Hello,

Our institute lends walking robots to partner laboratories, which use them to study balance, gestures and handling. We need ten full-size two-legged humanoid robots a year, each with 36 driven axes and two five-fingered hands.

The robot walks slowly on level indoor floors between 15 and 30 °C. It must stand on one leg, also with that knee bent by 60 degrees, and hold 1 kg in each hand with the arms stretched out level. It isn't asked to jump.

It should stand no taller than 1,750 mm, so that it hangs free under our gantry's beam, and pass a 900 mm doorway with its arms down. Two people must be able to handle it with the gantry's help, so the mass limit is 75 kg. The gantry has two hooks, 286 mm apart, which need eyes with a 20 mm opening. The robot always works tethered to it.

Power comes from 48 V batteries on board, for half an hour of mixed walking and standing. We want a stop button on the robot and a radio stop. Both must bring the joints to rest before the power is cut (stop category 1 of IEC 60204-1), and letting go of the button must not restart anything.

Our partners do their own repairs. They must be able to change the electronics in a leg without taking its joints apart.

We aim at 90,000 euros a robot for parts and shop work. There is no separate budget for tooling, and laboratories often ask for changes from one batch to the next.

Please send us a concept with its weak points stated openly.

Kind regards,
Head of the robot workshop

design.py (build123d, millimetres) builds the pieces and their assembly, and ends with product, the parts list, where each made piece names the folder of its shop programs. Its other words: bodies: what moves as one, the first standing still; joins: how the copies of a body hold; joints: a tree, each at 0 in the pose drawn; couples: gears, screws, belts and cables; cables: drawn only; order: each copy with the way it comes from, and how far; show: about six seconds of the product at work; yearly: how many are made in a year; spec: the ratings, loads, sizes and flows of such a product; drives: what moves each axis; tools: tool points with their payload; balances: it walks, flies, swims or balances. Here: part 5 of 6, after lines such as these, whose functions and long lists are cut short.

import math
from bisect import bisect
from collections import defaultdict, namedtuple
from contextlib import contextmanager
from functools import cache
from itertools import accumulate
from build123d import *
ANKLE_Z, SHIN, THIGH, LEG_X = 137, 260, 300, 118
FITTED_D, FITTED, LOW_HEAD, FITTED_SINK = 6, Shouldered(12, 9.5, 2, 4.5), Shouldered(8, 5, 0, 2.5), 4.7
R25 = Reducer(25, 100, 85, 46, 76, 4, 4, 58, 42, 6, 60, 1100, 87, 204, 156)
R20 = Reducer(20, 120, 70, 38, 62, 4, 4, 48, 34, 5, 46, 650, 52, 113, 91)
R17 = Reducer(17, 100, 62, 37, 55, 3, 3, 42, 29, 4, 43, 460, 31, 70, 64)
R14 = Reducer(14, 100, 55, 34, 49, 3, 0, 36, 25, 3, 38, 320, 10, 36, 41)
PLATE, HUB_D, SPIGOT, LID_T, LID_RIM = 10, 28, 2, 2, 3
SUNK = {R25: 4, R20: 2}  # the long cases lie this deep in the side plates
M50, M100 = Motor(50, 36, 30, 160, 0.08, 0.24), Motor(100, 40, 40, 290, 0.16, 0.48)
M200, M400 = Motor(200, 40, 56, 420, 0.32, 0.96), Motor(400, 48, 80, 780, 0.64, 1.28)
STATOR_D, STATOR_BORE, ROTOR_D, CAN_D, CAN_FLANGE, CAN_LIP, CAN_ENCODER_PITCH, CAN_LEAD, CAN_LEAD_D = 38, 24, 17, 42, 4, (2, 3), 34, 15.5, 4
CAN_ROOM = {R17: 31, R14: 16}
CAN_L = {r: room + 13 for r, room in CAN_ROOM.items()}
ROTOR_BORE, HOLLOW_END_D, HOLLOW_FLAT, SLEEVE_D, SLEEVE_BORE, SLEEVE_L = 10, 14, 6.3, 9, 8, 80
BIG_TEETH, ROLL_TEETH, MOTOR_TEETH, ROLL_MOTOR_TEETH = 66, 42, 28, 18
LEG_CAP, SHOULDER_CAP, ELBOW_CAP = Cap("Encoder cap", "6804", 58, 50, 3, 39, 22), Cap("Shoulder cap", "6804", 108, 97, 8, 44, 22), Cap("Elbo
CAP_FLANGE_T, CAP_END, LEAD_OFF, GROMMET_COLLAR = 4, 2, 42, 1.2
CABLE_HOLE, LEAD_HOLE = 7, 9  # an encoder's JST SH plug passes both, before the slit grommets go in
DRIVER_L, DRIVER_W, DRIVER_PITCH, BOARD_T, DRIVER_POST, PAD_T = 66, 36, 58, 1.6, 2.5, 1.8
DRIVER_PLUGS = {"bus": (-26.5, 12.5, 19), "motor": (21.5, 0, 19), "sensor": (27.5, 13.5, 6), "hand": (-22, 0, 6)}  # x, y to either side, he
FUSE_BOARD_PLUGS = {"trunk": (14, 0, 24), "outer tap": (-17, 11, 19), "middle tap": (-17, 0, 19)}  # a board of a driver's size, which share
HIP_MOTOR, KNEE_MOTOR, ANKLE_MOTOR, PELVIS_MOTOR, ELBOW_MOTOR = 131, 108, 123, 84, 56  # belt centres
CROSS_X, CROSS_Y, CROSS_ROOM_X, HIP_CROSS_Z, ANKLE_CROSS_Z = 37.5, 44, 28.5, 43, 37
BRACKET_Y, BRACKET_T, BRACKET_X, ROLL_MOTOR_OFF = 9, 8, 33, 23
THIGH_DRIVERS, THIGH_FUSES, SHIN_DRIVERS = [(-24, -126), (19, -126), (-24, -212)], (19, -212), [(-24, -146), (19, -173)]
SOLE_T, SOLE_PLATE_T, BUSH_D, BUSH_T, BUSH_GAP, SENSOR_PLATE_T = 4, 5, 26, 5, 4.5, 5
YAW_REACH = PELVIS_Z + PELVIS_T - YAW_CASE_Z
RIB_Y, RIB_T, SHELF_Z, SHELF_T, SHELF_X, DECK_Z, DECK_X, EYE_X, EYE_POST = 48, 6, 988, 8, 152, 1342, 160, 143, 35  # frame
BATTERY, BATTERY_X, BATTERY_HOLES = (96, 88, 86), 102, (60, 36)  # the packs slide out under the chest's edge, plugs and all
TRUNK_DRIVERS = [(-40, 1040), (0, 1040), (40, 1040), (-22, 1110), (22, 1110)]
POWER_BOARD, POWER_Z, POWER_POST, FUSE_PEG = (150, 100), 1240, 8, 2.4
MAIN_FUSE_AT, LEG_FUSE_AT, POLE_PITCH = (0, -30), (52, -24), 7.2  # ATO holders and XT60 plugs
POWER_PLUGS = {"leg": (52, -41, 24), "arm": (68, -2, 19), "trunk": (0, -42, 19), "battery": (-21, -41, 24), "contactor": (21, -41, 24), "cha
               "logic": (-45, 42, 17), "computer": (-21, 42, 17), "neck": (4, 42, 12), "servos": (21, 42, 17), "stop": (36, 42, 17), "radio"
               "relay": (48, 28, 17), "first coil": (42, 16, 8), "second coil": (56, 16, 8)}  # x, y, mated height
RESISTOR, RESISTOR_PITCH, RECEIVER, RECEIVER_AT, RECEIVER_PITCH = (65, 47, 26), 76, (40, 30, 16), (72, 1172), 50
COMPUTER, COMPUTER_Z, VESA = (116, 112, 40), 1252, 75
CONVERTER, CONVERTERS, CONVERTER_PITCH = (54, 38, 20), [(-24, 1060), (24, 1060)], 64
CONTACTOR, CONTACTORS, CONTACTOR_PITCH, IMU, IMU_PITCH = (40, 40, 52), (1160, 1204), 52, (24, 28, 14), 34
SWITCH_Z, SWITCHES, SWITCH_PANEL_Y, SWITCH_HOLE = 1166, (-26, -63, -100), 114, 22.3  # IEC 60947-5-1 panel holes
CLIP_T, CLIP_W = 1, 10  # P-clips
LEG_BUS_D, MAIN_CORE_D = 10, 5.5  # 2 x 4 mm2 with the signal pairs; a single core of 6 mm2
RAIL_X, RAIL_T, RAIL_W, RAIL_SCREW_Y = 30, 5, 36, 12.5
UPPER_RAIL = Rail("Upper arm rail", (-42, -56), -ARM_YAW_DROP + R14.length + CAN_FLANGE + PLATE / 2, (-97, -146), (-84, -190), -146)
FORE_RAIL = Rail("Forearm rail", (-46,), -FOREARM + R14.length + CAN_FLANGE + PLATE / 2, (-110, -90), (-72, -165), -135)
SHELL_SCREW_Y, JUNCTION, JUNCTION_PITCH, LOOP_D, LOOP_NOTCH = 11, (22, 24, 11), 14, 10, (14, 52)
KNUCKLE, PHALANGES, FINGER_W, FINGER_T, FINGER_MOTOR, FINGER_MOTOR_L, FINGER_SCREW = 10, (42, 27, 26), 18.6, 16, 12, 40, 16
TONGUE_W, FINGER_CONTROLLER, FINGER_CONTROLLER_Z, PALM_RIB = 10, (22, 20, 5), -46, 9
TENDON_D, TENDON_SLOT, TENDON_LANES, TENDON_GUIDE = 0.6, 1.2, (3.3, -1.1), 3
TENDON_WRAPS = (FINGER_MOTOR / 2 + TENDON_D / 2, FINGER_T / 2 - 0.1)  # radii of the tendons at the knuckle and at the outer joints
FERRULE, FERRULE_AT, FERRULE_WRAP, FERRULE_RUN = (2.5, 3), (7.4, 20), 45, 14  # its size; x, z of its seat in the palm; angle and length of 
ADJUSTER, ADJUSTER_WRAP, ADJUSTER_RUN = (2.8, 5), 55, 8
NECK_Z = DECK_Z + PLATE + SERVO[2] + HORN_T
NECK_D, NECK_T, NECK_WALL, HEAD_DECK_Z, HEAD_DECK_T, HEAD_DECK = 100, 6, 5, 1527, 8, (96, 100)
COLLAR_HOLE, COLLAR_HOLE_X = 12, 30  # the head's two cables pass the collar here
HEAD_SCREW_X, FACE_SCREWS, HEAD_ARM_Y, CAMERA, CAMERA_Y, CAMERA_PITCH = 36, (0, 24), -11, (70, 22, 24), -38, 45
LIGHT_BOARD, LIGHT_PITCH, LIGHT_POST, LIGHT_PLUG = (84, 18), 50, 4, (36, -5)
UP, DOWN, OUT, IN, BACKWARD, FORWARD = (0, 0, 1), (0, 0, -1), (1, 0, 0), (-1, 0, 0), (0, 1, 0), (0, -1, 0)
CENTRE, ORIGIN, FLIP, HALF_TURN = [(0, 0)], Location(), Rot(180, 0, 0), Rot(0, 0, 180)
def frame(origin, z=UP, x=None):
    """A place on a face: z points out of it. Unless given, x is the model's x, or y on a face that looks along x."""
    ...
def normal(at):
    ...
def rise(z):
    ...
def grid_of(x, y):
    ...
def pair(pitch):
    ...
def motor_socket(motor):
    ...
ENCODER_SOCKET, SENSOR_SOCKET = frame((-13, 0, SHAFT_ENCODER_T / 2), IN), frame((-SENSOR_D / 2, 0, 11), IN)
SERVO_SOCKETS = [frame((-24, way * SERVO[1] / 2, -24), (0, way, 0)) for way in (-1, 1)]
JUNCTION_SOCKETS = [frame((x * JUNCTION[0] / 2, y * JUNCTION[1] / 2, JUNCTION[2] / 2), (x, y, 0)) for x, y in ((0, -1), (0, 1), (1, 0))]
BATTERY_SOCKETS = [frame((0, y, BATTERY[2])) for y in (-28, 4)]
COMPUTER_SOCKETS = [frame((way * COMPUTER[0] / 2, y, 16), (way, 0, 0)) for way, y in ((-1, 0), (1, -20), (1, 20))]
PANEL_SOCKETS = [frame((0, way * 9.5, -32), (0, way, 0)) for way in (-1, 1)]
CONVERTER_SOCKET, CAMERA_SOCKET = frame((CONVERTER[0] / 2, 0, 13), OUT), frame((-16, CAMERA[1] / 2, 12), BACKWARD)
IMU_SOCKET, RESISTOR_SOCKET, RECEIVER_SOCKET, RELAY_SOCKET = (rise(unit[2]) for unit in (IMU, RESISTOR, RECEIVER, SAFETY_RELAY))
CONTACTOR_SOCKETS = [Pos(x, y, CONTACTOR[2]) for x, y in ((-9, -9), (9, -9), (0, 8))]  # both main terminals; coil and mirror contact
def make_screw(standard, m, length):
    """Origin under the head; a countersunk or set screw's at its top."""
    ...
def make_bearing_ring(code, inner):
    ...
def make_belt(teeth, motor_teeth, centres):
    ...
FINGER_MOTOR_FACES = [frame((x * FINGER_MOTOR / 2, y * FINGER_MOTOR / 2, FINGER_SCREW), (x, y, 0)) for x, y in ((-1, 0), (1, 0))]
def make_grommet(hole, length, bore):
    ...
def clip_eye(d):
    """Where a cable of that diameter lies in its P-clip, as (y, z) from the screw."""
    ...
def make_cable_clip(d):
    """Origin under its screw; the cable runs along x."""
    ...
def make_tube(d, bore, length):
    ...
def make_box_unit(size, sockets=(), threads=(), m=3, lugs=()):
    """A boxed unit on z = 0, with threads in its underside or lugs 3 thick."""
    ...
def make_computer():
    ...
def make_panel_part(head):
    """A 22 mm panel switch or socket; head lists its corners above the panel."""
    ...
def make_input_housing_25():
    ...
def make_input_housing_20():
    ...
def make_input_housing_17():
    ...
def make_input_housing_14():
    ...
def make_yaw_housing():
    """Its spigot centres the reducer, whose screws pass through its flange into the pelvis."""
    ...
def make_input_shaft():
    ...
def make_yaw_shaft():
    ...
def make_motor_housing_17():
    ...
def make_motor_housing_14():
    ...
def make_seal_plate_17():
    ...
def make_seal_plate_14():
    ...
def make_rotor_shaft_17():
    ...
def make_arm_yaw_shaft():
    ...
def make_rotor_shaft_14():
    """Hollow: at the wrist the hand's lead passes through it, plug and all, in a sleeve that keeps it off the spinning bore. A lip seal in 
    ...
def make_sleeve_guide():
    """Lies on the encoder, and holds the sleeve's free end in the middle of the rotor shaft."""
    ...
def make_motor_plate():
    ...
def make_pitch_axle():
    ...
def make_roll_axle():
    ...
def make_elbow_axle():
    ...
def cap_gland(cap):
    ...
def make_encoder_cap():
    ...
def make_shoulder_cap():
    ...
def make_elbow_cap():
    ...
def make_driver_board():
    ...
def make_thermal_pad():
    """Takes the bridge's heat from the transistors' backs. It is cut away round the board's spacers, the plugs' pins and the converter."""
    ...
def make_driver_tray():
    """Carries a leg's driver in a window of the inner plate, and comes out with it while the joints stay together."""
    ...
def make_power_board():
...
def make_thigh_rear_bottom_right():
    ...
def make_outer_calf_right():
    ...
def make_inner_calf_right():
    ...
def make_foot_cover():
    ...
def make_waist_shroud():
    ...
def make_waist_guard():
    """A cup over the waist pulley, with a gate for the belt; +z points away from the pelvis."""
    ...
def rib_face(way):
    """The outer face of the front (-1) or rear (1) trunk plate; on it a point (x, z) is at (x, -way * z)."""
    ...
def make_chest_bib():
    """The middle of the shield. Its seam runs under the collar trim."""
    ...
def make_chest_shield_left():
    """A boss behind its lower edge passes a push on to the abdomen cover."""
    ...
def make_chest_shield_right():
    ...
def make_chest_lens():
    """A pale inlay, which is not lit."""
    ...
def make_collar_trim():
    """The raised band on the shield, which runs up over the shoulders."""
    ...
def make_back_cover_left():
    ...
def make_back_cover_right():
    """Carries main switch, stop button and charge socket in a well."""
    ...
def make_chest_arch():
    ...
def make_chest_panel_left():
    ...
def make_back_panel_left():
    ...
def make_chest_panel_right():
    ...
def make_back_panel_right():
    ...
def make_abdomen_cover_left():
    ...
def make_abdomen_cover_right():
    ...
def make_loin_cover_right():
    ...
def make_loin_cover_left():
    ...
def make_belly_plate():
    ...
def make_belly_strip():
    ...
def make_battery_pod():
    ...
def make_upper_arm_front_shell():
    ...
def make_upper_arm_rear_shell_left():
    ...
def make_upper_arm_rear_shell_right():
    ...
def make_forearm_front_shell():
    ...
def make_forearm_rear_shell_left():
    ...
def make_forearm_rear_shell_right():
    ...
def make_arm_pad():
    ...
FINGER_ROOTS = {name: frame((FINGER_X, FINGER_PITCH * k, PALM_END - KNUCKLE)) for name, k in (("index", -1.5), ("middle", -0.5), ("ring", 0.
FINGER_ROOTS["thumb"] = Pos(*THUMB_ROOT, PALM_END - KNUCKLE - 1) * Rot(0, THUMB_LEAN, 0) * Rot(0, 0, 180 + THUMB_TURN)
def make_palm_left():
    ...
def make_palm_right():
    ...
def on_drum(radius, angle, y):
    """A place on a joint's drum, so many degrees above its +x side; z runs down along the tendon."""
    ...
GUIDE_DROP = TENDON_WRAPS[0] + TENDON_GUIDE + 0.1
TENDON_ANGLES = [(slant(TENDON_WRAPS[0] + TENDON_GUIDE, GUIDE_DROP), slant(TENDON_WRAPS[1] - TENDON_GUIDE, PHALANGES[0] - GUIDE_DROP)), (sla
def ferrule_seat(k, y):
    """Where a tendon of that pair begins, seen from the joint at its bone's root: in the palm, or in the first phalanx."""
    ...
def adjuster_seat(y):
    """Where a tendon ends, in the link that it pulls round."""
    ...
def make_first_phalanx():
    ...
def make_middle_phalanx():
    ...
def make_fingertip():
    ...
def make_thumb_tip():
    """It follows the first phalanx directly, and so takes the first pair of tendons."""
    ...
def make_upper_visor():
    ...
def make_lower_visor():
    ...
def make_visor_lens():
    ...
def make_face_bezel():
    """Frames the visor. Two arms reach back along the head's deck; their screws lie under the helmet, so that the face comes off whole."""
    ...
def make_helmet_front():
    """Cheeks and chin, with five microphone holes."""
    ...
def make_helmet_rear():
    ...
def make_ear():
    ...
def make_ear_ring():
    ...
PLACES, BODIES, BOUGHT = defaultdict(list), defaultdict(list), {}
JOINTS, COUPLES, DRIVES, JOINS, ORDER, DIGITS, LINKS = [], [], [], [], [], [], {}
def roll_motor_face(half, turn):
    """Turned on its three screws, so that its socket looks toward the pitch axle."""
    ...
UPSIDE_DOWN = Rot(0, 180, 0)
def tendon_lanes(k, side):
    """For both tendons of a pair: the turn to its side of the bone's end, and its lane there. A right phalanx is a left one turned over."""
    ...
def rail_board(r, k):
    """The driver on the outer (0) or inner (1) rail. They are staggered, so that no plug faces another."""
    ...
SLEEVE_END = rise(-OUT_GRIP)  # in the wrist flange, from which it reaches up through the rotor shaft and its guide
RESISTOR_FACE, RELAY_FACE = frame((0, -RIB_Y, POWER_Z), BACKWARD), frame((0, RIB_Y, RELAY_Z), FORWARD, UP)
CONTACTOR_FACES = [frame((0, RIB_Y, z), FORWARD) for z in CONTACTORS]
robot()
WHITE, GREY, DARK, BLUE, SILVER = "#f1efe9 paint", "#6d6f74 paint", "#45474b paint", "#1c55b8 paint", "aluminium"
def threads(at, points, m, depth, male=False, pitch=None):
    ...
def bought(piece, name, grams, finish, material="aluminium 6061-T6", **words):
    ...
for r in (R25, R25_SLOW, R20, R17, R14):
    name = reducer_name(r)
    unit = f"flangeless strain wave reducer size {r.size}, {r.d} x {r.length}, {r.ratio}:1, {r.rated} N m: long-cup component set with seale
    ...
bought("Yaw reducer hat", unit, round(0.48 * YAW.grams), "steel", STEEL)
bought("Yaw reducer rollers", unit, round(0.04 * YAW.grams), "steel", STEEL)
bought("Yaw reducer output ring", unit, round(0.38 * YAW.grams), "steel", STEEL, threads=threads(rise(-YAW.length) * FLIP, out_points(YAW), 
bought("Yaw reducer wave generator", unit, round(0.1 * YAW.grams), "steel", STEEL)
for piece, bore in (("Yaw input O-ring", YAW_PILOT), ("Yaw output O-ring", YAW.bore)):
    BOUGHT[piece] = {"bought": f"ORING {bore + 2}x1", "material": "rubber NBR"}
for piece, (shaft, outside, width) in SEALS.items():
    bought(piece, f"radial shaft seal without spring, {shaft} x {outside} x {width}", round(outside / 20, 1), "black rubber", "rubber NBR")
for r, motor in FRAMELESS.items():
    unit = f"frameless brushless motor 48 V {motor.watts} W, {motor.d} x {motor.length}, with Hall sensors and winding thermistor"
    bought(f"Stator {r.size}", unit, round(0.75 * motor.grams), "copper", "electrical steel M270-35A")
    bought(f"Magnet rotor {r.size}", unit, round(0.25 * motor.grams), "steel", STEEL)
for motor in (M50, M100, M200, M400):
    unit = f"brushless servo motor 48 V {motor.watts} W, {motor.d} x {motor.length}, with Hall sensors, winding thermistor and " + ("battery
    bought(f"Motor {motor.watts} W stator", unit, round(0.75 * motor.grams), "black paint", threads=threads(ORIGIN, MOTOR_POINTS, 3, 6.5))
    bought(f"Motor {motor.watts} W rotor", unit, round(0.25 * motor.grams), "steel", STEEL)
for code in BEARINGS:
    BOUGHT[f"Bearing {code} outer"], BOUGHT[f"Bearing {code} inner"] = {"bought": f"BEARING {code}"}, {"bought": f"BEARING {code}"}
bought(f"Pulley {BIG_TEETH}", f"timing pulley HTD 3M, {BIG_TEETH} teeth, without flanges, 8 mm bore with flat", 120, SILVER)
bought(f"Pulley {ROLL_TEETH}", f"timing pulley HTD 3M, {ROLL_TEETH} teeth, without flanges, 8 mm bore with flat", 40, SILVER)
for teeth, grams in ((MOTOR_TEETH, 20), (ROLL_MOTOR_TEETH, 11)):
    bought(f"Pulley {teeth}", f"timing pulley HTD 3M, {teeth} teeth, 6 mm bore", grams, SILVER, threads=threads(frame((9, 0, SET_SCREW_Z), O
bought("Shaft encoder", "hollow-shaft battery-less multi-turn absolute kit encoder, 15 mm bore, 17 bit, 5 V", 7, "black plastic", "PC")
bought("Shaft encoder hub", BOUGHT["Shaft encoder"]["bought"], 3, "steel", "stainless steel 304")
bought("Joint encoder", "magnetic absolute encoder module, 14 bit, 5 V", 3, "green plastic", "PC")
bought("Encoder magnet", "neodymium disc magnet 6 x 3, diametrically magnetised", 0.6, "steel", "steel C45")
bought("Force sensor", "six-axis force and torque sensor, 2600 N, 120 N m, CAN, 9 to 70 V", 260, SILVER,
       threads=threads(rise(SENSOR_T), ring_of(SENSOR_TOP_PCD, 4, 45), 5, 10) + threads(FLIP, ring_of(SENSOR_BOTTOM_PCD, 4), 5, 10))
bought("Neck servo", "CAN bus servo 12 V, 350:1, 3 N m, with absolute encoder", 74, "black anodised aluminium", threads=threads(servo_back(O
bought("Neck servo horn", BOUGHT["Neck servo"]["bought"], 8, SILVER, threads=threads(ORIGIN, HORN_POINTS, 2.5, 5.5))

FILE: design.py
bought("Finger motor", "micro worm gear servo motor 7.4 V, 0.45 N m, hollow output, with encoder", 26, WHITE, threads=[t for face in FINGER_MOTOR_FACES for t in threads(face, CENTRE, 2, 4)])
bought("Finger motor hub", BOUGHT["Finger motor"]["bought"], 2, "brass", "brass C360")
bought("Finger key", "key steel DIN 6880, 3 x 3 x 18", 1.3, "steel", "steel C45")
BOUGHT["Finger pin"] = {"bought": "ISO2338 2x16"}
bought("Tendon ferrule", f"crimp stop sleeve for {TENDON_D} mm wire rope, {FERRULE[0]} x {FERRULE[1]}, holds 200 N", 0.1, "copper", "copper")
bought("Tendon adjuster", f"adjustable nipple for {TENDON_D} mm wire rope: swaged M1.6 stud with slotted sleeve nut, {ADJUSTER[0]} x {ADJUSTER[1]}", 0.2, "stainless steel", "stainless steel 304")
bought("Finger controller", "five-channel DC servo controller module with encoder inputs, 48 V in, 7.4 V 5 A out, CAN", 6, "green plastic", "PC")
bought("Junction box", "harness junction box with keyed sockets, 48 V 15 A, 12 V and CAN", 10, "black plastic", "PA6-GF30", threads=threads(FLIP, pair(JUNCTION_PITCH), 3, 8))
bought("Battery", "lithium battery pack 48 V 5 Ah 30 A, with fuse, protection circuit, thermistor and keyed XT60 plugs", 1200, "black plastic", "ABS", threads=threads(FLIP, grid_of(*BATTERY_HOLES), 5, 8))
bought("Computer", "embedded computer 12 V 30 W with fan, radio, four CAN ports and digital inputs and outputs, VESA 75", 520, "black paint", threads=threads(FLIP, grid_of(VESA, VESA), 4, 8))
bought("Converter", "DC-DC converter 48 V to 12 V, 8 A, with a remote input that turns it on when pulled low", 110, SILVER)
bought("Contactor", "DC contactor 48 V 100 A, 12 V 4 W coil, with mirror contact", 170, "black plastic", "PBT-GF30 V0")
bought("Safety relay", "two-channel safety relay 12 V with cross-fault detection, monitored reset and feedback loop; force-guided contacts 6 A, three delayed 0.5 s and one instant", 160, "yellow plastic", "PC")
bought("Brake resistor", "wire-wound brake resistor in aluminium housing, 4.7 ohm 100 W, 3 kJ pulses, with thermal switch that opens at 100 C", 140, SILVER)
bought("Stop receiver", "radio emergency stop receiver, 12 V, with two safety relay contacts", 30, "yellow plastic", "ABS")
bought("Inertial unit", "nine-axis inertial measuring unit, USB, 5 V", 25, "orange paint")
bought("Camera", "stereo depth camera, USB, 5 V", 60, "black paint", threads=threads(FLIP, pair(CAMERA_PITCH), 3, 8))
PANEL_THREAD = threads(ORIGIN, CENTRE, 22, 14, male=True, pitch=1)
bought("Stop button", "emergency stop button 22 mm, two opening contacts", 45, "red plastic", "PC", threads=PANEL_THREAD)
bought("Main switch", "battery main switch 22 mm, 48 V 60 A", 60, "black plastic", "PC", threads=PANEL_THREAD)
bought("Charge socket", "panel socket 22 mm, 48 V 20 A, keyed", 35, "black plastic", "PC", threads=PANEL_THREAD)
bought("Panel nut", "panel nut M22x1", 6, "steel", "brass C360", threads=threads(rise(4), CENTRE, 22, 4, pitch=1))
bought("Lifting eye", "eye bolt M8, DIN 580, 140 kg", 50, "stainless steel", "stainless steel 304", threads=threads(ORIGIN, CENTRE, 8, 13, male=True))
for piece, name, size, grams in (("Fitted screw", "shoulder screw ISO 7379", FITTED, 6), ("Sole screw", "low-head shoulder screw", LOW_HEAD, 3)):
    bought(piece, f"{name}, {FITTED_D} x {size.shoulder}, M5", grams, "blackened steel", "alloy steel 42CrMo4", threads=threads(rise(-size.shoulder - size.relief), CENTRE, 5, size.thread - size.relief, male=True))
GROMMETS = {"Cap grommet": (CABLE_HOLE, 5, 2.8), "Shoulder grommet": (CABLE_HOLE, 8, 2.8), "Plate grommet": (LEAD_HOLE, 5, 2.8), "Neck grommet": (COLLAR_HOLE, NECK_T, 9.5)}
for piece, (hole, length, bore) in GROMMETS.items():
    bought(piece, f"slit push-in cable grommet {hole} x {length}, bore {bore}", round(hole * hole * length / 900, 1), "black rubber", "rubber NBR")
for piece, length in (("Board spacer", POWER_POST), ("Driver spacer", DRIVER_POST)):
    bought(piece, f"spacer sleeve 6 x 3.3 x {length}", length / 40, "white plastic", "PA6")
for d, _ in CLIPS.values():
    bought(f"Cable clip {d}", f"cable clamp (P-clip) for {d} mm cable, M4", d / 10, "black plastic", "PA6")
bought("Cable sleeve", f"stainless steel precision tube {SLEEVE_D} x {SLEEVE_BORE}, {SLEEVE_L} long, ends rounded", 8.5, "stainless steel", "stainless steel 304")

# ================================================================ Cables
# Rails
#   48 V packs: two in parallel (10 Ah, 60 A) > main switch > 40 A main fuse on the power board > 5 A fuse > first converter and precharge.
#     From the packs to the board and through the contactors run single cores of 6 mm2.
#   Charging, 54.6 V 3 A: socket > 1 mm2 lead > 5 A fuse > blocking diode > main fuse and main switch > packs. The socket's pins are never live from within.
#   48 V drives: main fuse > two contactors in series > one fused branch for each leg (30 A), each arm (7.5 A) and the trunk (10 A).
#     A leg draws about 5 A in a walk, 23 A with all its motors at their rating and 30 A at a push-off. Its 4 mm2 trunk (XT60) ends on the thigh's fuse board,
#     which feeds hip, knee and ankle through 20 A each; at their peak torque and top speed they take 19.4, 19.4 and 15 A.
#     Precharge: a contact of the safety relay > 22 ohm PTC. The contactors close at 85 % of the packs' voltage, where it gives 8 W at the least and the rail takes about 2 W.
#     The packs take the braking current; when they are full or cut off, a chopper puts it through a 5 A fuse into the brake resistor from 57 V on.
#     Should the chopper stick, the computer sees it and drops the contactors, the fuse opens within 5 s, and the resistor's thermal switch stops the robot.
#   12 V logic, 8 A: first converter > computer (with inertial unit and camera), through 2 A the stop circuit and the contactors' coils, and through a 1.1 A resettable fuse
#     for each branch the drivers' controllers, gate drivers and encoders and the force sensors. The stop leaves it on;
#     should it fail, each driver makes its own 11 V from the drives' rail, which a sinking joint's motor keeps charged.
#   12 V neck, 8 A: second converter, fed from the drives' rail through a 5 A fuse and held off until the precharge has ended > neck servos and light board
# Every brushless motor has a driver board (15 A, 30 A peak) of its own, chained to the next by a bus cable with 48 V (XT30), 12 V and CAN:
#   trunk: both shoulder pitches, both hip yaws, waist; thigh: hip pitch, hip roll, knee; shin: ankle pitch, ankle roll;
#   upper arm: shoulder roll, arm yaw; forearm: elbow, forearm turn, and behind a 1 A fuse on that board the finger controller.
#   Between the boards, power cores are 1.5 mm2 in the legs, 1 mm2 in the trunk and 0.5 mm2 in the arms. The force sensors end the legs' buses, on 12 V and CAN only.
#   Each CAN line has 120 ohm at both ends: on the power board, the light board, in a force sensor or finger controller, or by the last driver's jumper.
# The motor cable carries phases (MR30), Hall sensors, thermistor and the motor's encoder; shaft and joint encoders have a 5 V lead to the same driver.
#   Hip yaws and waist know their angle from their motors' multi-turn absolute encoders. A finger's lead has six cores: motor, 5 V and encoder.
# Stop: button and radio receiver each open both channels of the safety relay, whose instant contact tells the computer. That brings the joints to rest, and half a second
#   later, whatever it does, one delayed contact for each contactor breaks its coil and a third the precharge. The drivers then short their windings, so that the robot sinks into its gantry's tethers.
#   Releasing the button starts nothing: the relay must be reset, through both contactors' mirror contacts, so that a welded one bars the start. There are no holding brakes; the computer has its own fan.
# Cables that bend across a joint are longer than their shortest way at the ends of its range; the slack lies in a loop.
# A cable's signal cores branch off to their own plug near its power plug
# Inside the links, cables are tied to the webs and rails that they pass; the ties aren't drawn
CABLES = []
Plug = namedtuple("Plug", "board height")  # a cable's plug in a board's socket; the cable runs straight through it
SOCKET_SHARE = 0.4  # of the mated height, where a plug's contacts end


def cable(d, *runs, finish="black rubber"):
    """Each run is a link and the points on it. A place in their stead is a socket or a bore, along whose z the cable lies."""
    spots = [(link, spot) for link, *on_it in runs for spot in on_it]
    (first_link, first), (last_link, last) = spots[0], spots[-1]
    if isinstance(first, Plug):
        spots[:1] = [(first_link, first.board * rise(SOCKET_SHARE * first.height)), (first_link, first.board * rise(first.height))]
    if isinstance(last, Plug):
        spots[-1:] = [(last_link, last.board * rise(last.height) * FLIP), (last_link, last.board * rise(SOCKET_SHARE * last.height))]
    points = [Vector(link.point(spot.position if isinstance(spot, Location) else spot)) for link, spot in spots]
    through = []
    for k, (link, spot) in enumerate(spots):
        if isinstance(spot, Location):
            way = Vector(link.way(normal(spot))) * (-1 if k == len(spots) - 1 else 1)
        else:
            way = sum(((b - a) / (b - a).length ** 2 for a, b in zip(points[k - 1:k + 1], points[k:k + 2])), Vector()).normalized()
        through.append([link.name, list(points[k]), [round(v, 4) for v in way]])
    CABLES.append({"d": d, "finish": finish, "through": through})


def plug(board, name, way=1):
    x, y, height = DRIVER_PLUGS[name]
    return Plug(board * Pos(x, way * y, DRIVER_POST + BOARD_T), height)


def tap(name, way=1):
    x, y, height = FUSE_BOARD_PLUGS[name]
    return Plug(driver_face(*THIGH_FUSES) * Pos(x, way * y, DRIVER_POST + BOARD_T), height)


def pole(way):
    """One contact of an XT60 plug."""
    return Pos(way * POLE_PITCH / 2, 0)


def power_plug(name, way=0):
    x, y, height = POWER_PLUGS[name]
    return Plug(rib_face(-1) * Pos(0, POWER_Z) * Pos(x, y, POWER_POST + BOARD_T) * pole(way), height)


def motor_plug(case, centres, motor, plate):
    return case * Pos(centres, 0, plate) * motor_socket(motor)


def cap_lead(face, cap):
    return face * cap_gland(cap) * rise(4.6 - cap.cup_d / 2), face * cap_gland(cap) * rise(GROMMET_COLLAR)


def plate_lead(z):
    return lead_hole(z) * rise(GROMMET_COLLAR) * FLIP, lead_hole(z) * rise(-PLATE / 2) * FLIP


def stator_lead(case, r=R14):
    return case * Pos(CAN_LEAD, 0, CAN_ROOM[r] - 2), case * Pos(CAN_LEAD, 0, CAN_L[r])


def encoder_plug(case, r=R14):
    return case * rise(CAN_L[r]) * ENCODER_SOCKET


def in_clip(name, way=1):
    d, at = CLIPS[name]
    return [at * frame((end * way * CLIP_W / 2, *clip_eye(d)), (way, 0, 0)) for end in (-1, 1)]


def junction(r, turn, k):
    return turn * frame((RAIL_X + RAIL_T, 0, r.junction), OUT) * JUNCTION_SOCKETS[k]


def links_of(side, *joints):
    hand = "left" if side > 0 else "right"
    return [LINKS[f"{hand} {joint} link"] for joint in joints]


RIGHT_YAW, WAIST_BOARD, LEFT_YAW, RIGHT_SHOULDER, LEFT_SHOULDER = (rib_place(-1, *place) for place in TRUNK_DRIVERS)

def wire_leg(side):
    trunk, pelvis = LINKS["waist link"].seen_from(side), LINKS["pelvis"].seen_from(side)
    hip, hip_cross, thigh, shin, ankle_cross, foot = links_of(side, "hip yaw", "hip roll", "hip pitch", "knee", "ankle pitch", "ankle roll")
    roll, pitch, knee = (driver_face(*place) for place in THIGH_DRIVERS)
    ankle_roll, ankle_pitch = (driver_face(*place) for place in SHIN_DRIVERS)
    thigh_plate, shin_plate = (PLATE - SUNK[r] for r in (R25, R20))
    # Bus
    cable(LEG_BUS_D, (trunk, power_plug("leg"), (49, -125, 1178), (55, -130, 1138), (69, -98, 1089), (63, -79, 1018), (30, -54, 955), (54, -18, 918), *in_clip("leg", -1)),
          (pelvis, (76, 100, 872), (56, 113, 839)), (hip, (-60, 115, 13)), (thigh, (-39, 41, -55), (-22, 26, -105), (-10, 21, -170), (-26, 20, -191), tap("trunk")))
    cable(6, (thigh, tap("outer tap", 1), (-35, 9, -212), (-32, 13, -187), (-36, 23, -166), plug(pitch, "bus", -1)))
    cable(6, (thigh, plug(pitch, "bus", 1), (-41, -4, -153), (-41, -26, -153), plug(roll, "bus", 1)))
    cable(6, (thigh, tap("middle tap"), (-38, 6, -231), (-36, -20, -235), plug(knee, "bus", 1)))
    cable(6, (thigh, tap("outer tap", -1), (-29, 18, -249), (-20, -6, -286)), (shin, (-9, -9, -40), (-11, 0, -100), (-27, 24, -180), plug(ankle_pitch, "bus", -1)))
    cable(6, (shin, plug(ankle_pitch, "bus", 1), (-43, 1, -195), (-39, -27, -179), plug(ankle_roll, "bus", 1)))
    cable(3, (shin, plug(ankle_roll, "bus", -1), (-43, -21, -184), (-51, -40, -220)),
          (foot, (-57, -69, -29), (-65, -26, -93), rise(SENSOR_PLATE_Z + SENSOR_PLATE_T - ANKLE_Z) * SENSOR_SOCKET))
    # Motors
    cable(6, (trunk, plug(LEFT_YAW, "motor"), (23, -105, 1035), (13, -94, 1008), (14, -60, 969), (17, -36, 931), (31, -25, 912), *in_clip("yaw")),
          (pelvis, (130, -50, 888), (175, -6, 844), *in_clip("pelvis"), (163, 94, 836), (155, 115, 834), frame((137, 124, 826), (-3, 0, -2), BACKWARD), motor_plug(YAW_DRIVE, PELVIS_MOTOR, M100, YAW_REACH)))
    cable(6, (hip_cross, roll_motor_face(HIP_CROSS_Z, ORIGIN) * motor_socket(M200), (-43, -44, -35)),
          (thigh, (-52, 8, -59), (-37, 5, -80), (-37, -12, -98), plug(roll, "motor")))
    cable(6, (thigh, motor_plug(HIP_DRIVE, HIP_MOTOR, M200, thigh_plate), (25, 7, -163), (15, 22, -171), (-26, 35, -134), (-29, 33, -127), plug(pitch, "motor")))
    cable(7, (thigh, motor_plug(KNEE_DRIVE, KNEE_MOTOR, M400, thigh_plate), (0, 19, -107), (-39, -30, -87), (-28, -45, -141), (-27, -36, -165), plug(knee, "motor")))
    cable(6, (shin, motor_plug(ANKLE_DRIVE, ANKLE_MOTOR, M200, shin_plate), (6, 24, -94), (-14, 36, -107), plug(ankle_pitch, "motor")))
    cable(5, (ankle_cross, roll_motor_face(ANKLE_CROSS_Z, UPSIDE_DOWN) * motor_socket(M100), (-24, -32, 47)),
          (shin, (-44, 11, -195), (-31, -4, -140), plug(ankle_roll, "motor")))
    # Joint encoders; the leads of both rolls cross the pitch joint in a loop, which leaves 40 mm to spare at the end of its range
    cable(2.5, (hip, *cap_lead(YOKE_BEARING, LEG_CAP), (-14, -79, -46)), (thigh, (-38, -59, -58), (-56, -47, -44), (-67, -30, -32), (-65, -16, -49), (-57, -26, -80), plug(roll, "sensor", 1)))
    cable(2.5, (thigh, *cap_lead(support_face(0), LEG_CAP), *plate_lead(0), (-60, 3, -68), plug(pitch, "sensor", 1)))
    cable(2.5, (thigh, *cap_lead(support_face(-THIGH), LEG_CAP), *plate_lead(-THIGH), (-61, 0, -221), plug(knee, "sensor", -1)))
    cable(2.5, (shin, *cap_lead(support_face(-SHIN), LEG_CAP), *plate_lead(-SHIN), (-63, -2, -204), (-57, 1, -161), plug(ankle_pitch, "sensor", 1)))
    cable(2.5, (foot, *cap_lead(UPSIDE_DOWN * YOKE_BEARING, LEG_CAP), (-7, -84, 38), (-21, -78, 52)),
          (shin, (-37, -58, -201), (-54, -45, -214), (-67, -32, -220), (-69, -23, -202), (-58, -35, -160), (-58, -39, -129), plug(ankle_roll, "sensor", 1)))


def wire_arm(side):
    trunk = LINKS["waist link"].seen_from(side)
    shoulder, upper, fork, fore, wrist = links_of(side, "shoulder pitch", "shoulder roll", "arm yaw", "elbow", "forearm turn")
    roll, yaw, turn, elbow = (rail_board(r, k) for r in (UPPER_RAIL, FORE_RAIL) for k in (0, 1))
    yaw_drive, turn_drive = (rise(r.bottom) * CARRIER_DRIVE for r in (UPPER_RAIL, FORE_RAIL))
    to_shoulder = (trunk, power_plug("arm"), (97, -124, 1252), (134, -106, 1280), (128, -57, 1296), (113, -36, 1301), (105, 2, 1318), *in_clip("arm"))
    # The loops outside shoulder and elbow
    if side > 0:
        cable(LOOP_D, (*to_shoulder, (182, 32, 1344), (214, 36, 1356)),
              (shoulder, (-3, 45, 91), (46, 48, 85), (92, 48, 47)), (upper, (107, 44, -27), (63, 8, -91), (47, 5, -108), junction(UPPER_RAIL, ORIGIN, 1)))
        cable(LOOP_D, (upper, junction(UPPER_RAIL, HALF_TURN, 0), (-41, 2, -171), (-42, 4, -177), (-63, 9, -208), (-85, 21, -238), (-98, 30, -268)),
              (fork, (-103, 38, 41), (-103, 39, 14), (-99, 34, -11), (-86, 19, -42)), (fore, (-67, 10, -76), (-48, 4, -98), (-44, 2, -106), junction(FORE_RAIL, HALF_TURN, 1)))
    else:
        cable(LOOP_D, (*to_shoulder, (182, 32, 1344), (209, 36, 1348), (225, 43, 1346)),
              (shoulder, (-39, -12, 65), (-15, 6, 75), (2, 12, 79), (25, 15, 80), (50, 13, 76), (69, 12, 68), (85, 12, 54)),
              (upper, (105, 13, 6), (106, 13, -18), (102, 13, -38), (88, 12, -62), (59, 7, -95), (47, 5, -109), (43, 3, -117), junction(UPPER_RAIL, ORIGIN, 1)))
        cable(LOOP_D, (upper, junction(UPPER_RAIL, HALF_TURN, 0), (-43, 5, -181), (-69, 10, -214), (-104, 18, -290)), (fork, (-99, 17, 7)),
              (fore, (-67, 8, -76), (-53, 6, -92), junction(FORE_RAIL, HALF_TURN, 1)))
    # Bus, and the hand's lead through the hollow shaft
    cable(4, (upper, junction(UPPER_RAIL, ORIGIN, 2), (35, 25, -150), (-4, 26, -154), (-12, 20, -139), plug(roll, "bus", 1)))
    cable(4, (upper, plug(roll, "bus", -1), (-12, -18, -143), (0, -17, -158), (10, -3, -165), plug(yaw, "bus", -1)))
    cable(4, (upper, plug(yaw, "bus", 1), (10, -15, -161), (2, -25, -140), (-30, -28, -142), junction(UPPER_RAIL, HALF_TURN, 2)))
    cable(4, (fore, junction(FORE_RAIL, HALF_TURN, 2), (-32, -28, -128), (-1, -24, -108), (12, -18, -77), plug(elbow, "bus", -1)))
    cable(4, (fore, plug(elbow, "bus", 1), (13, 25, -86), (1, 30, -101), (-12, 25, -115), (-13, 20, -123), plug(turn, "bus", 1)))
    cable(3, (fore, plug(turn, "hand")), (wrist, SLEEVE_END * rise(SLEEVE_L) * FLIP, SLEEVE_END * FLIP, frame((PALM_RIB - 2.5, 0, FINGER_CONTROLLER_Z + FINGER_CONTROLLER[1] / 2))))
    # Motors and encoders
    cable(4, (trunk, *stator_lead(SHOULDER_DRIVE, R17), (120, 21, 1286), (79, -4, 1203), (30, -52, 1184), (24, -97, 1172), plug(LEFT_SHOULDER, "motor")))
    cable(2.5, (trunk, encoder_plug(SHOULDER_DRIVE, R17), (124, -38, 1279), (104, -63, 1239), (83, -72, 1186), (61, -80, 1150), plug(LEFT_SHOULDER, "sensor", -1)))
    cable(4, (upper, *stator_lead(BARREL_DRIVE, R17), (7, -33, -15), (0, -33, -25), (2, -29, -56), (-3, -32, -67), (-19, -30, -77), (-27, -16, -79), (-22, -4, -78), plug(roll, "motor")))
    cable(2.5, (upper, encoder_plug(BARREL_DRIVE, R17), (-24, -25, -2), (-20, -37, -12), (0, -27, -32), (-3, -26, -65), plug(roll, "sensor", -1)))
    cable(2.5, (shoulder, *cap_lead(YOKE_BEARING, SHOULDER_CAP), (16, -81, -48)),
          (upper, (48, -60, -45), (50, -23, -25), (34, -17, -17), (18, -22, -14), (10, -27, -19), (4, -25, -43), (1, -17, -65), (6, 3, -68), plug(roll, "sensor", 1)))
    cable(4, (upper, *stator_lead(yaw_drive), (21, 6, -162), (13, 0, -136), plug(yaw, "motor")))
    cable(2.5, (upper, encoder_plug(yaw_drive), (-32, 24, -179), (-40, 29, -165), (-33, 25, -153), (-3, 18, -152), (4, 9, -139), plug(yaw, "sensor", -1)))
    cable(4, (fork, ELBOW_MOTOR_FACE * ELBOW_MOTOR_TURN * motor_socket(M50), (-7, 27, 34), frame((-24, 19, 4), DOWN)), (fore, frame((-24, 19, -5), DOWN), (-23, 24, -36), (-4, 23, -65), (13, 9, -98), plug(elbow, "motor")))
    cable(2.5, (fork, *cap_lead(ELBOW_BEARING, ELBOW_CAP), (-39, 2, 37), (-28, 10, 29), frame((-29.5, 19, 4), DOWN)), (fore, frame((-29.5, 19, -5), DOWN), (-28, 23, -36), (-16, 23, -80), (-6, 18, -106), plug(elbow, "sensor", 1)))
    cable(4, (fore, *stator_lead(turn_drive), (14, -4, -143), (-8, -10, -123), (-14, -10, -105), plug(turn, "motor")))
    cable(2.5, (fore, encoder_plug(turn_drive), (-26, -7, -146), (-8, -18, -122), (4, -17, -95), plug(turn, "sensor", -1)))
    for k, root in enumerate(sorted(FINGER_ROOTS.values(), key=lambda place: place.position.Y)):
        start = frame((PALM_RIB - 2.5, 4 * (k - 2), FINGER_CONTROLLER_Z - FINGER_CONTROLLER[1] / 2), DOWN)
        bends = [(-2, -22, -70), (-6, -41, -76)] if k == 0 else []
        cable(2.2, (wrist, start, *bends, root * rise(FINGER_MOTOR_L - FINGER_MOTOR / 2)))


def wire_trunk():
    trunk, pelvis, neck, tilt, skull = (LINKS[name] for name in ("waist link", "pelvis", "neck yaw link", "neck roll link", "neck pitch link"))
    right_pack, left_pack = (Pos(x, 0, SHELF_Z + SHELF_T) for x, _ in pair(2 * BATTERY_X))
    charge, stop, switch = (frame((x, SWITCH_PANEL_Y, SWITCH_Z), BACKWARD) for x in SWITCHES)
    computer = rib_face(1) * Pos(0, -COMPUTER_Z)
    first, second = CONTACTOR_FACES
    # Supply
    cable(MAIN_CORE_D, (trunk, left_pack * BATTERY_SOCKETS[0] * pole(1), (98, -29, 1100), (77, -31, 1111), (-68, -35, 1110), (-90, -30, 1100), right_pack * BATTERY_SOCKETS[0] * pole(1)), finish="red rubber")
    cable(MAIN_CORE_D, (trunk, left_pack * BATTERY_SOCKETS[0] * pole(-1), (89, -26, 1101), (68, -23, 1110), (-78, -22, 1109), (-97, -26, 1100), right_pack * BATTERY_SOCKETS[0] * pole(-1)))
    cable(MAIN_CORE_D, (trunk, right_pack * BATTERY_SOCKETS[1] * pole(1), (-99, 42, 1119), switch * PANEL_SOCKETS[1]), finish="red rubber")
    cable(MAIN_CORE_D, (trunk, switch * PANEL_SOCKETS[0], (-105, 65, 1230), (-89, 22, 1237), (-49, -20, 1195), (-21, -55, 1161), (-17, -99, 1159), (-17, -108, 1174), (-17, -103, 1192), power_plug("battery", 1)), finish="red rubber")
    cable(MAIN_CORE_D, (trunk, right_pack * BATTERY_SOCKETS[1] * pole(-1), (-92, -5, 1112), (-39, -42, 1155), (-30, -81, 1153), (-27, -104, 1166), (-26, -108, 1178), (-25, -102, 1193), power_plug("battery", -1)))
    cable(MAIN_CORE_D, (trunk, power_plug("contactor", -1), (16, -103, 1192), (14, -108, 1179), (11, -101, 1161), (7, -54, 1154), first * CONTACTOR_SOCKETS[1]), finish="red rubber")
    cable(MAIN_CORE_D, (trunk, first * CONTACTOR_SOCKETS[0], (-9, -19, 1158), (-9, -24, 1171), (-9, -19, 1188), second * CONTACTOR_SOCKETS[0]), finish="red rubber")
    cable(MAIN_CORE_D, (trunk, second * CONTACTOR_SOCKETS[1], (12, -45, 1166), (18, -100, 1160), (22, -108, 1179), (24, -103, 1192), power_plug("contactor", 1)), finish="red rubber")
    cable(5, (trunk, charge * PANEL_SOCKETS[1], (-19, 65, 1125), (1, 33, 1121), (23, 1, 1130), (28, -30, 1147), (28, -57, 1168), (31, -90, 1186), (31, -108, 1213), power_plug("charge")))
    cable(5, (trunk, power_plug("resistor"), (-80, -108, 1289), (-114, -69, 1295), (-62, -17, 1262), (-9, -4, 1242), RESISTOR_FACE * RESISTOR_SOCKET))
    cable(4, (trunk, power_plug("logic"), (-39, -98, 1327), (-36, -35, 1308), (-40, -17, 1253), (-40, -5, 1208), (-38, 9, 1161), (-27, 40, 1128), rib_place(1, *CONVERTERS[0]) * CONVERTER_SOCKET))
    cable(4, (trunk, power_plug("servos"), (26, -100, 1322), (34, -34, 1311), (36, -17, 1259), (38, -6, 1209), (37, 7, 1162), (29, 40, 1127), rib_place(1, *CONVERTERS[1]) * CONVERTER_SOCKET))
    # Stop circuit
    cable(7, (trunk, power_plug("relay"), (44, -113, 1239), (38, -97, 1203), (35, -58, 1177), (23, -21, 1149), (17, -12, 1124), (5, -10, 1077), RELAY_FACE * RELAY_SOCKET))
    cable(3, (trunk, power_plug("first coil"), (66, -87, 1250), (82, -50, 1239), (62, -35, 1209), (31, -24, 1187), first * CONTACTOR_SOCKETS[2]))
    cable(3, (trunk, power_plug("second coil"), (78, -88, 1255), (88, -47, 1245), (59, -27, 1227), (32, -22, 1215), second * CONTACTOR_SOCKETS[2]))
    cable(3, (trunk, power_plug("stop"), (40, -94, 1316), (26, -47, 1310), (-5, -16, 1284), (-27, 6, 1248), (-31, 11, 1196), (-41, 30, 1154), (-40, 54, 1123), stop * PANEL_SOCKETS[1]))
    cable(3, (trunk, power_plug("radio"), (81, -86, 1274), (96, -52, 1273), (110, 43, 1244), (103, 76, 1210), (80, 85, 1181), rib_place(1, *RECEIVER_AT) * RECEIVER_SOCKET))
    # Computer
    cable(5, (trunk, power_plug("computer"), (-35, -104, 1271), (-78, -83, 1260), (-91, 36, 1259), computer * COMPUTER_SOCKETS[0]))
    cable(3, (trunk, computer * COMPUTER_SOCKETS[2], (74, 69, 1215), (50, 66, 1187), (25, 64, 1149), (15, 48, 1116), (12, 17, 1083), (7, 3, 1041), rise(SHELF_Z + SHELF_T) * IMU_SOCKET))
    # The trunk's drivers
    cable(5, (trunk, power_plug("trunk"), (-2, -104, 1187), (-10, -116, 1150), (-29, -103, 1102), plug(RIGHT_SHOULDER, "bus", 1)))
    cable(5, (trunk, plug(RIGHT_SHOULDER, "bus", -1), (13, -100, 1084), plug(LEFT_SHOULDER, "bus", -1)))
    cable(5, (trunk, plug(LEFT_SHOULDER, "bus", 1), (22, -103, 1067), (47, -102, 1030), plug(LEFT_YAW, "bus", -1)))
    cable(5, (trunk, plug(LEFT_YAW, "bus", 1), (28, -88, 1014), (25, -98, 1014), (7, -107, 1015), (-4, -102, 1016), plug(WAIST_BOARD, "bus", 1)))
    cable(5, (trunk, plug(WAIST_BOARD, "bus", -1), (-20, -103, 1010), plug(RIGHT_YAW, "bus", 1)))
    cable(5, (trunk, plug(WAIST_BOARD, "motor"), (3, -98, 1049), (3, -97, 1026), (3, -79, 1008), (0, -45, 964), (8, -1, 945), (25, 25, 934), (58, 40, 915), (60, 41, 915)),
          (pelvis, (62, 113, 920), (39, 137, 924), (18, 138, 909), (2, 126, 890), motor_plug(WAIST_DRIVE, PELVIS_MOTOR, M100, PLATE - SUNK[R25])))
    # Neck and head
    cable(3, (trunk, power_plug("neck"), (0, -91, 1295), (-16, -56, 1325), (-29, 7, 1353), (-23, 21, 1362), NECK_YAW_SERVO * SERVO_SOCKETS[0]))
    cable(3, (trunk, NECK_YAW_SERVO * SERVO_SOCKETS[1], frame((60, 10, 1364), FORWARD), (56.5, 1.5, 1365), (52, -1.5, 1367)),
          (neck, (32.5, 0.5, 1378.5), frame((COLLAR_HOLE_X, 2.1, NECK_Z - 1), UP), frame((COLLAR_HOLE_X, 2.1, NECK_Z + NECK_T + 2), UP), (26.5, 7.5, 1410.5), NECK_ROLL_SERVO * SERVO_SOCKETS[0]))
    cable(3, (neck, NECK_ROLL_SERVO * SERVO_SOCKETS[1], (-40, 8.5, 1430)), (tilt, NECK_PITCH_SERVO * SERVO_SOCKETS[1]))
    cable(3, (tilt, NECK_PITCH_SERVO * SERVO_SOCKETS[0], (-5, -76, 1468.5), frame((-4, -80, 1478), UP)), (skull, (16, -42, 1503.5), LIGHT_FACE * Pos(*LIGHT_PLUG, LIGHT_POST) * FLIP))
    cable(3, (trunk, computer * COMPUTER_SOCKETS[1], (85, 54.5, 1276), (97.5, 12.5, 1292.5), (87, -14, 1311), (45, -13, 1346.5)),
          (neck, frame((COLLAR_HOLE_X, -2.1, NECK_Z - 1), UP), frame((COLLAR_HOLE_X, -2.1, NECK_Z + NECK_T + 2), UP)), (tilt, (35.5, -21, 1443.5)),
          (skull, (-13.5, -7, 1535.5), Pos(0, CAMERA_Y, HEAD_DECK_Z + HEAD_DECK_T) * CAMERA_SOCKET))


def tendons(root, *links):
    """Two crossed tendons pass each phalanx: held by a ferrule in the link before it, they pull the link after it round by their adjusters."""
    tongue = TENDON_WRAPS[1]
    for k, (before, bone, after, joint) in enumerate(zip(links, links[1:], links[2:], (root, rise(-PHALANGES[0])))):
        wrap, (leave, meet) = TENDON_WRAPS[k], TENDON_ANGLES[k]
        for turn, y in tendon_lanes(k, bone.side):
            start, end = turn * HALF_TURN, turn * rise(-PHALANGES[k])
            arrive = [FERRULE_WRAP * k] + [FERRULE_WRAP * k - 45] * (turn is HALF_TURN)  # the tendon on the finger's back winds on as it bends
            guide = [turn * rise(-GUIDE_DROP) * on_drum(TENDON_GUIDE, angle, y) for angle in (leave, meet)] * (k == 0)
            cable(TENDON_D, (before, joint * start * ferrule_seat(k, -y) * rise(-FERRULE[1]), joint * start * ferrule_seat(k, -y), *[joint * start * on_drum(wrap, angle, -y) for angle in arrive]),
                  (bone, start * on_drum(wrap, -leave, -y), *guide, *[end * on_drum(tongue, angle, y) for angle in (meet, 0)]),
                  (after, turn * on_drum(tongue, -ADJUSTER_WRAP, y), turn * adjuster_seat(y) * rise(ADJUSTER[1] - 2) * FLIP), finish="steel")


for side in (1, -1):
    wire_leg(side)
    wire_arm(side)
wire_trunk()
for digit in DIGITS:
    tendons(*digit)

LIMBS = ("left", "right")
FINGERS = lambda hand, angle, **others: {f"{hand} {digit}": others.get(digit, angle) for digit in FINGER_ROOTS}


def stride(hand, other):
    way = 1 if hand == "left" else -1
    return {f"{hand} hip pitch": 45, f"{hand} knee": 75, f"{hand} ankle pitch": 28, f"{hand} hip roll": 6, f"{hand} ankle roll": -6, f"{hand} hip yaw": 8,
            **{f"{other} {joint}": 0 for joint in ("hip pitch", "knee", "ankle pitch", "hip roll", "ankle roll", "hip yaw")},
            "waist": 10 * way, "left shoulder pitch": -25 * way, "left elbow": 30}


SHOW = [
    {"move": {"right arm yaw": 25, "right forearm turn": 50, "neck yaw": -25, "neck roll": 8, "neck pitch": -12}, "seconds": 0.6},
    {"move": {"right arm yaw": -25, "right shoulder roll": 20, "right shoulder pitch": 18}, "seconds": 0.6},
    {"move": {"right arm yaw": 20, "right shoulder pitch": 0, "right elbow": 15, "neck roll": 0, "neck yaw": 0}, "seconds": 0.6},
    {"move": stride("left", "right"), "seconds": 1},
    {"move": stride("right", "left"), "seconds": 1},
    {"move": {**dict.fromkeys(stride("left", "right"), 0), "left shoulder pitch": 40, "left shoulder roll": 8, "left arm yaw": -15, "left elbow": 60, "left forearm turn": 30, "neck pitch": 4, "neck yaw": 15}, "seconds": 1},
    {"move": {**FINGERS("left", 45, thumb=14, index=3), **FINGERS("right", 50, thumb=-10)}, "seconds": 0.6},
    {"light": True, "seconds": 0.6},
]


def copies(name, piece):
    return [place * piece for place in PLACES[name]]


if __name__ == "__main__":
    assembly = Compound(children=[
        *copies("Pelvis plate", make_pelvis_plate()),  # Pelvis plate
        *copies("Hip bridge", make_hip_bridge()),  # Hip bridge
        *copies("Hip yoke front", make_hip_yoke_front()),  # Hip yoke front
        *copies("Hip yoke rear", make_hip_yoke_rear()),  # Hip yoke rear
        *copies("Hip cross", make_hip_cross()),  # Hip cross
        *copies("Ankle cross", make_ankle_cross()),  # Ankle cross
        *copies("Ankle yoke front", make_ankle_yoke_front()),  # Ankle yoke front
        *copies("Ankle yoke rear", make_ankle_yoke_rear()),  # Ankle yoke rear
        *copies("Ankle base", make_ankle_base()),  # Ankle base
        *copies("Knee web", make_knee_web()),  # Knee web
        *copies("Knee drive cheek", make_knee_drive_cheek()),  # Knee drive cheek
        *copies("Knee axle cheek", make_knee_axle_cheek()),  # Knee axle cheek
        *copies("Pitch axle", make_pitch_axle()),  # Pitch axle
        *copies("Roll axle", make_roll_axle()),  # Roll axle
        *copies("Sole plate", make_sole_plate()),  # Sole plate
        *copies("Sensor plate", make_sensor_plate()),  # Sensor plate
        *copies("Trunk base", make_trunk_base()),  # Trunk base
        *copies("Shoulder base", make_shoulder_base()),  # Shoulder base
        *copies("Shoulder front cheek", make_shoulder_front_cheek()),  # Shoulder front cheek
        *copies("Shoulder rear cheek", make_shoulder_rear_cheek()),  # Shoulder rear cheek
        *copies("Shoulder barrel", make_shoulder_barrel()),  # Shoulder barrel
        *copies("Elbow bridge", make_elbow_bridge()),  # Elbow bridge
        *copies("Elbow outer plate", make_elbow_outer_plate()),  # Elbow outer plate
        *copies("Elbow inner plate", make_elbow_inner_plate()),  # Elbow inner plate
        *copies("Elbow block", make_elbow_block()),  # Elbow block
        *copies("Elbow axle", make_elbow_axle()),  # Elbow axle
        *copies("Thigh outer plate left", make_thigh_outer_plate_left()),  # Thigh outer plate left
        *copies("Thigh outer plate right", make_thigh_outer_plate_right()),  # Thigh outer plate right
        *copies("Thigh inner plate left", make_thigh_inner_plate_left()),  # Thigh inner plate left
        *copies("Thigh inner plate right", make_thigh_inner_plate_right()),  # Thigh inner plate right
        *copies("Shin outer plate left", make_shin_outer_plate_left()),  # Shin outer plate left
        *copies("Shin outer plate right", make_shin_outer_plate_right()),  # Shin outer plate right
        *copies("Shin inner plate left", make_shin_inner_plate_left()),  # Shin inner plate left
        *copies("Shin inner plate right", make_shin_inner_plate_right()),  # Shin inner plate right
        *copies("Input housing 25", make_input_housing_25()),  # Input housing 25
        *copies("Input housing 20", make_input_housing_20()),  # Input housing 20
        *copies("Input housing 17", make_input_housing_17()),  # Input housing 17
        *copies("Input housing 14", make_input_housing_14()),  # Input housing 14
        *copies("Yaw housing", make_yaw_housing()),  # Yaw housing
        *copies("Motor housing 17", make_motor_housing_17()),  # Motor housing 17
        *copies("Motor housing 14", make_motor_housing_14()),  # Motor housing 14
        *copies("Motor plate", make_motor_plate()),  # Motor plate
        *copies("Roll bracket", make_roll_bracket()),  # Roll bracket
        *copies("Driver tray", make_driver_tray()),  # Driver tray
        *copies("Encoder cap", make_encoder_cap()),  # Encoder cap
        *copies("Elbow cap", make_elbow_cap()),  # Elbow cap
        *copies("Long web", make_long_web()),  # Long web
        *copies("Middle web", make_middle_web()),  # Middle web
        *copies("Short web", make_short_web()),  # Short web
        *copies("Trunk front plate", make_trunk_front_plate()),  # Trunk front plate
        *copies("Trunk rear plate", make_trunk_rear_plate()),  # Trunk rear plate
        *copies("Battery shelf", make_battery_shelf()),  # Battery shelf
        *copies("Trunk deck", make_trunk_deck()),  # Trunk deck
        *copies("Shoulder plate", make_shoulder_plate()),  # Shoulder plate
        *copies("Eye post", make_eye_post()),  # Eye post
        *copies("Upper arm rail", make_upper_arm_rail()),  # Upper arm rail
        *copies("Forearm rail", make_forearm_rail()),  # Forearm rail
        *copies("Arm carrier", make_arm_carrier()),  # Arm carrier
        *copies("Wrist flange", make_wrist_flange()),  # Wrist flange
        *copies("Neck post", make_neck_post()),  # Neck post
        *copies("Neck bracket", make_neck_bracket()),  # Neck bracket
        *copies("Head arm", make_head_arm()),  # Head arm
        *copies("Head deck", make_head_deck()),  # Head deck
        *copies("Seal plate 17", make_seal_plate_17()),  # Seal plate 17
        *copies("Seal plate 14", make_seal_plate_14()),  # Seal plate 14
        *copies("Shoulder cap", make_shoulder_cap()),  # Shoulder cap
        *copies("Neck collar", make_neck_collar()),  # Neck collar
        *copies("Input shaft", make_input_shaft()),  # Input shaft
        *copies("Yaw shaft", make_yaw_shaft()),  # Yaw shaft
        *copies("Rotor shaft 17", make_rotor_shaft_17()),  # Rotor shaft 17
        *copies("Rotor shaft 14", make_rotor_shaft_14()),  # Rotor shaft 14
        *copies("Arm yaw shaft", make_arm_yaw_shaft()),  # Arm yaw shaft
        *copies("Sole", make_sole()),  # Sole
        *copies("Foot bush", make_foot_bush()),  # Foot bush
        *copies("Thermal pad", make_thermal_pad()),  # Thermal pad
        *copies("Driver board", make_driver_board()),  # Driver board
        *copies("Power board", make_power_board()),  # Power board
        *copies("Light board", make_light_board()),  # Light board
        *copies("Thigh fuse board", make_thigh_fuse_board()),  # Thigh fuse board
        *copies("Foot cover", make_foot_cover()),  # Foot cover
        *copies("Thigh front cover left", make_thigh_front_cover_left()),  # Thigh front cover left
        *copies("Thigh front cover right", make_thigh_front_cover_right()),  # Thigh front cover right
        *copies("Shin front cover left", make_shin_front_cover_left()),  # Shin front cover left
        *copies("Shin front cover right", make_shin_front_cover_right()),  # Shin front cover right
        *copies("Upper arm front shell", make_upper_arm_front_shell()),  # Upper arm front shell
        *copies("Forearm front shell", make_forearm_front_shell()),  # Forearm front shell
        *copies("First phalanx", make_first_phalanx()),  # First phalanx
        *copies("Middle phalanx", make_middle_phalanx()),  # Middle phalanx
        *copies("Fingertip", make_fingertip()),  # Fingertip
        *copies("Thumb tip", make_thumb_tip()),  # Thumb tip
        *copies("Helmet front", make_helmet_front()),  # Helmet front
        *copies("Helmet rear", make_helmet_rear()),  # Helmet rear
        *copies("Ear", make_ear()),  # Ear
        *copies("Chest bib", make_chest_bib()),  # Chest bib
        *copies("Chest shield left", make_chest_shield_left()),  # Chest shield left
        *copies("Chest shield right", make_chest_shield_right()),  # Chest shield right
        *copies("Thigh rear top left", make_thigh_rear_top_left()),  # Thigh rear top left
        *copies("Thigh rear top right", make_thigh_rear_top_right()),  # Thigh rear top right
        *copies("Thigh rear middle left", make_thigh_rear_middle_left()),  # Thigh rear middle left
        *copies("Thigh rear middle right", make_thigh_rear_middle_right()),  # Thigh rear middle right
        *copies("Thigh rear bottom left", make_thigh_rear_bottom_left()),  # Thigh rear bottom left
        *copies("Thigh rear bottom right", make_thigh_rear_bottom_right()),  # Thigh rear bottom right
        *copies("Outer calf left", make_outer_calf_left()),  # Outer calf left
        *copies("Outer calf right", make_outer_calf_right()),  # Outer calf right
        *copies("Inner calf left", make_inner_calf_left()),  # Inner calf left
        *copies("Inner calf right", make_inner_calf_right()),  # Inner calf right
        *copies("Back cover left", make_back_cover_left()),  # Back cover left
        *copies("Back cover right", make_back_cover_right()),  # Back cover right
        *copies("Palm left", make_palm_left()),  # Palm left
        *copies("Palm right", make_palm_right()),  # Palm right
        *copies("Upper arm rear shell left", make_upper_arm_rear_shell_left()),  # Upper arm rear shell left
        *copies("Upper arm rear shell right", make_upper_arm_rear_shell_right()),  # Upper arm rear shell right
        *copies("Forearm rear shell left", make_forearm_rear_shell_left()),  # Forearm rear shell left
        *copies("Forearm rear shell right", make_forearm_rear_shell_right()),  # Forearm rear shell right
        *copies("Arm pad", make_arm_pad()),  # Arm pad
        *copies("Battery pod", make_battery_pod()),  # Battery pod
        *copies("Face bezel", make_face_bezel()),  # Face bezel
        *copies("Chest arch", make_chest_arch()),  # Chest arch
        *copies("Chest panel left", make_chest_panel_left()),  # Chest panel left
        *copies("Chest panel right", make_chest_panel_right()),  # Chest panel right
        *copies("Back panel left", make_back_panel_left()),  # Back panel left
        *copies("Back panel right", make_back_panel_right()),  # Back panel right

        *copies("Abdomen cover left", make_abdomen_cover_left()),  # Abdomen cover left
        *copies("Abdomen cover right", make_abdomen_cover_right()),  # Abdomen cover right
        *copies("Loin cover left", make_loin_cover_left()),  # Loin cover left
        *copies("Loin cover right", make_loin_cover_right()),  # Loin cover right
        *copies("Belly plate", make_belly_plate()),  # Belly plate
        *copies("Waist shroud", make_waist_shroud()),  # Waist shroud
        *copies("Sleeve guide", make_sleeve_guide()),  # Sleeve guide
        *copies("Waist guard", make_waist_guard()),  # Waist guard
        *copies("Collar trim", make_collar_trim()),  # Collar trim
        *copies("Belly strip", make_belly_strip()),  # Belly strip
        *copies("Ear ring", make_ear_ring()),  # Ear ring
        *copies("Upper visor", make_upper_visor()),  # Upper visor
        *copies("Lower visor", make_lower_visor()),  # Lower visor
        *copies("Visor lens", make_visor_lens()),  # Visor lens
        *copies("Chest lens", make_chest_lens()),  # Chest lens
        *copies("Battery", make_box_unit(BATTERY, BATTERY_SOCKETS, grid_of(*BATTERY_HOLES), 5)),  # Battery
        *copies("Bearing 6800 inner", make_bearing_ring("6800", inner=True)),  # Bearing 6800 inner
        *copies("Bearing 6800 outer", make_bearing_ring("6800", inner=False)),  # Bearing 6800 outer
        *copies("Bearing 6802 inner", make_bearing_ring("6802", inner=True)),  # Bearing 6802 inner
        *copies("Bearing 6802 outer", make_bearing_ring("6802", inner=False)),  # Bearing 6802 outer
        *copies("Bearing 6804 inner", make_bearing_ring("6804", inner=True)),  # Bearing 6804 inner
        *copies("Bearing 6804 outer", make_bearing_ring("6804", inner=False)),  # Bearing 6804 outer
        *copies("Belt 204", make_belt(ROLL_TEETH, ROLL_MOTOR_TEETH, ELBOW_MOTOR)),  # Belt 204
        *copies("Belt 213", make_belt(ROLL_TEETH, ROLL_MOTOR_TEETH, ANKLE_CROSS_Z + ROLL_MOTOR_OFF)),  # Belt 213
        *copies("Belt 225", make_belt(ROLL_TEETH, ROLL_MOTOR_TEETH, HIP_CROSS_Z + ROLL_MOTOR_OFF)),  # Belt 225
        *copies("Belt 312", make_belt(BIG_TEETH, MOTOR_TEETH, PELVIS_MOTOR)),  # Belt 312
        *copies("Belt 360", make_belt(BIG_TEETH, MOTOR_TEETH, KNEE_MOTOR)),  # Belt 360
        *copies("Belt 390", make_belt(BIG_TEETH, MOTOR_TEETH, ANKLE_MOTOR)),  # Belt 390
        *copies("Belt 405", make_belt(BIG_TEETH, MOTOR_TEETH, HIP_MOTOR)),  # Belt 405
        *copies("Board spacer", make_tube(6, 3.3, POWER_POST)),  # Board spacer
        *copies("Brake resistor", make_box_unit(RESISTOR, [RESISTOR_SOCKET], lugs=pair(RESISTOR_PITCH))),  # Brake resistor
        *copies("Button screw M3x6", make_screw("ISO7380", 3, 6)),  # Button screw M3x6
        *copies("Button screw M4x10", make_screw("ISO7380", 4, 10)),  # Button screw M4x10
        *copies("Button screw M4x8", make_screw("ISO7380", 4, 8)),  # Button screw M4x8
        *copies("Button screw M5x16", make_screw("ISO7380", 5, 16)),  # Button screw M5x16
        *copies("Cable clip 10", make_cable_clip(10)),  # Cable clip 10
        *copies("Cable clip 6", make_cable_clip(6)),  # Cable clip 6
        *copies("Cable sleeve", make_tube(SLEEVE_D, SLEEVE_BORE, SLEEVE_L)),  # Cable sleeve
        *copies("Camera", make_box_unit(CAMERA, [CAMERA_SOCKET], pair(CAMERA_PITCH))),  # Camera
        *copies("Cap grommet", make_grommet(*GROMMETS["Cap grommet"])),  # Cap grommet
        *copies("Cap screw M2.5x10", make_screw("ISO4762", 2.5, 10)),  # Cap screw M2.5x10
        *copies("Cap screw M2.5x12", make_screw("ISO4762", 2.5, 12)),  # Cap screw M2.5x12
        *copies("Cap screw M2x6", make_screw("ISO4762", 2, 6)),  # Cap screw M2x6
        *copies("Cap screw M3x10", make_screw("ISO4762", 3, 10)),  # Cap screw M3x10
        *copies("Cap screw M3x12", make_screw("ISO4762", 3, 12)),  # Cap screw M3x12
        *copies("Cap screw M3x14", make_screw("ISO4762", 3, 14)),  # Cap screw M3x14
        *copies("Cap screw M3x16", make_screw("ISO4762", 3, 16)),  # Cap screw M3x16
        *copies("Cap screw M3x30", make_screw("ISO4762", 3, 30)),  # Cap screw M3x30
        *copies("Cap screw M3x35", make_screw("ISO4762", 3, 35)),  # Cap screw M3x35
        *copies("Cap screw M3x8", make_screw("ISO4762", 3, 8)),  # Cap screw M3x8
        *copies("Cap screw M4x10", make_screw("ISO4762", 4, 10)),  # Cap screw M4x10
        *copies("Cap screw M4x12", make_screw("ISO4762", 4, 12)),  # Cap screw M4x12
        *copies("Cap screw M4x14", make_screw("ISO4762", 4, 14)),  # Cap screw M4x14
        *copies("Cap screw M4x16", make_screw("ISO4762", 4, 16)),  # Cap screw M4x16
        *copies("Cap screw M4x35", make_screw("ISO4762", 4, 35)),  # Cap screw M4x35
        *copies("Cap screw M4x40", make_screw("ISO4762", 4, 40)),  # Cap screw M4x40
        *copies("Cap screw M4x8", make_screw("ISO4762", 4, 8)),  # Cap screw M4x8
        *copies("Cap screw M5x14", make_screw("ISO4762", 5, 14)),  # Cap screw M5x14
        *copies("Cap screw M5x16", make_screw("ISO4762", 5, 16)),  # Cap screw M5x16
        *copies("Cap screw M6x16", make_screw("ISO4762", 6, 16)),  # Cap screw M6x16
        *copies("Cap screw M8x20", make_screw("ISO4762", 8, 20)),  # Cap screw M8x20
        *copies("Charge socket", make_panel_part([(29, 0), (29, 4), (22, 4), (22, 12, 1)])),  # Charge socket
        *copies("Computer", make_computer()),  # Computer
        *copies("Contactor", make_box_unit(CONTACTOR, CONTACTOR_SOCKETS, m=4, lugs=pair(CONTACTOR_PITCH))),  # Contactor
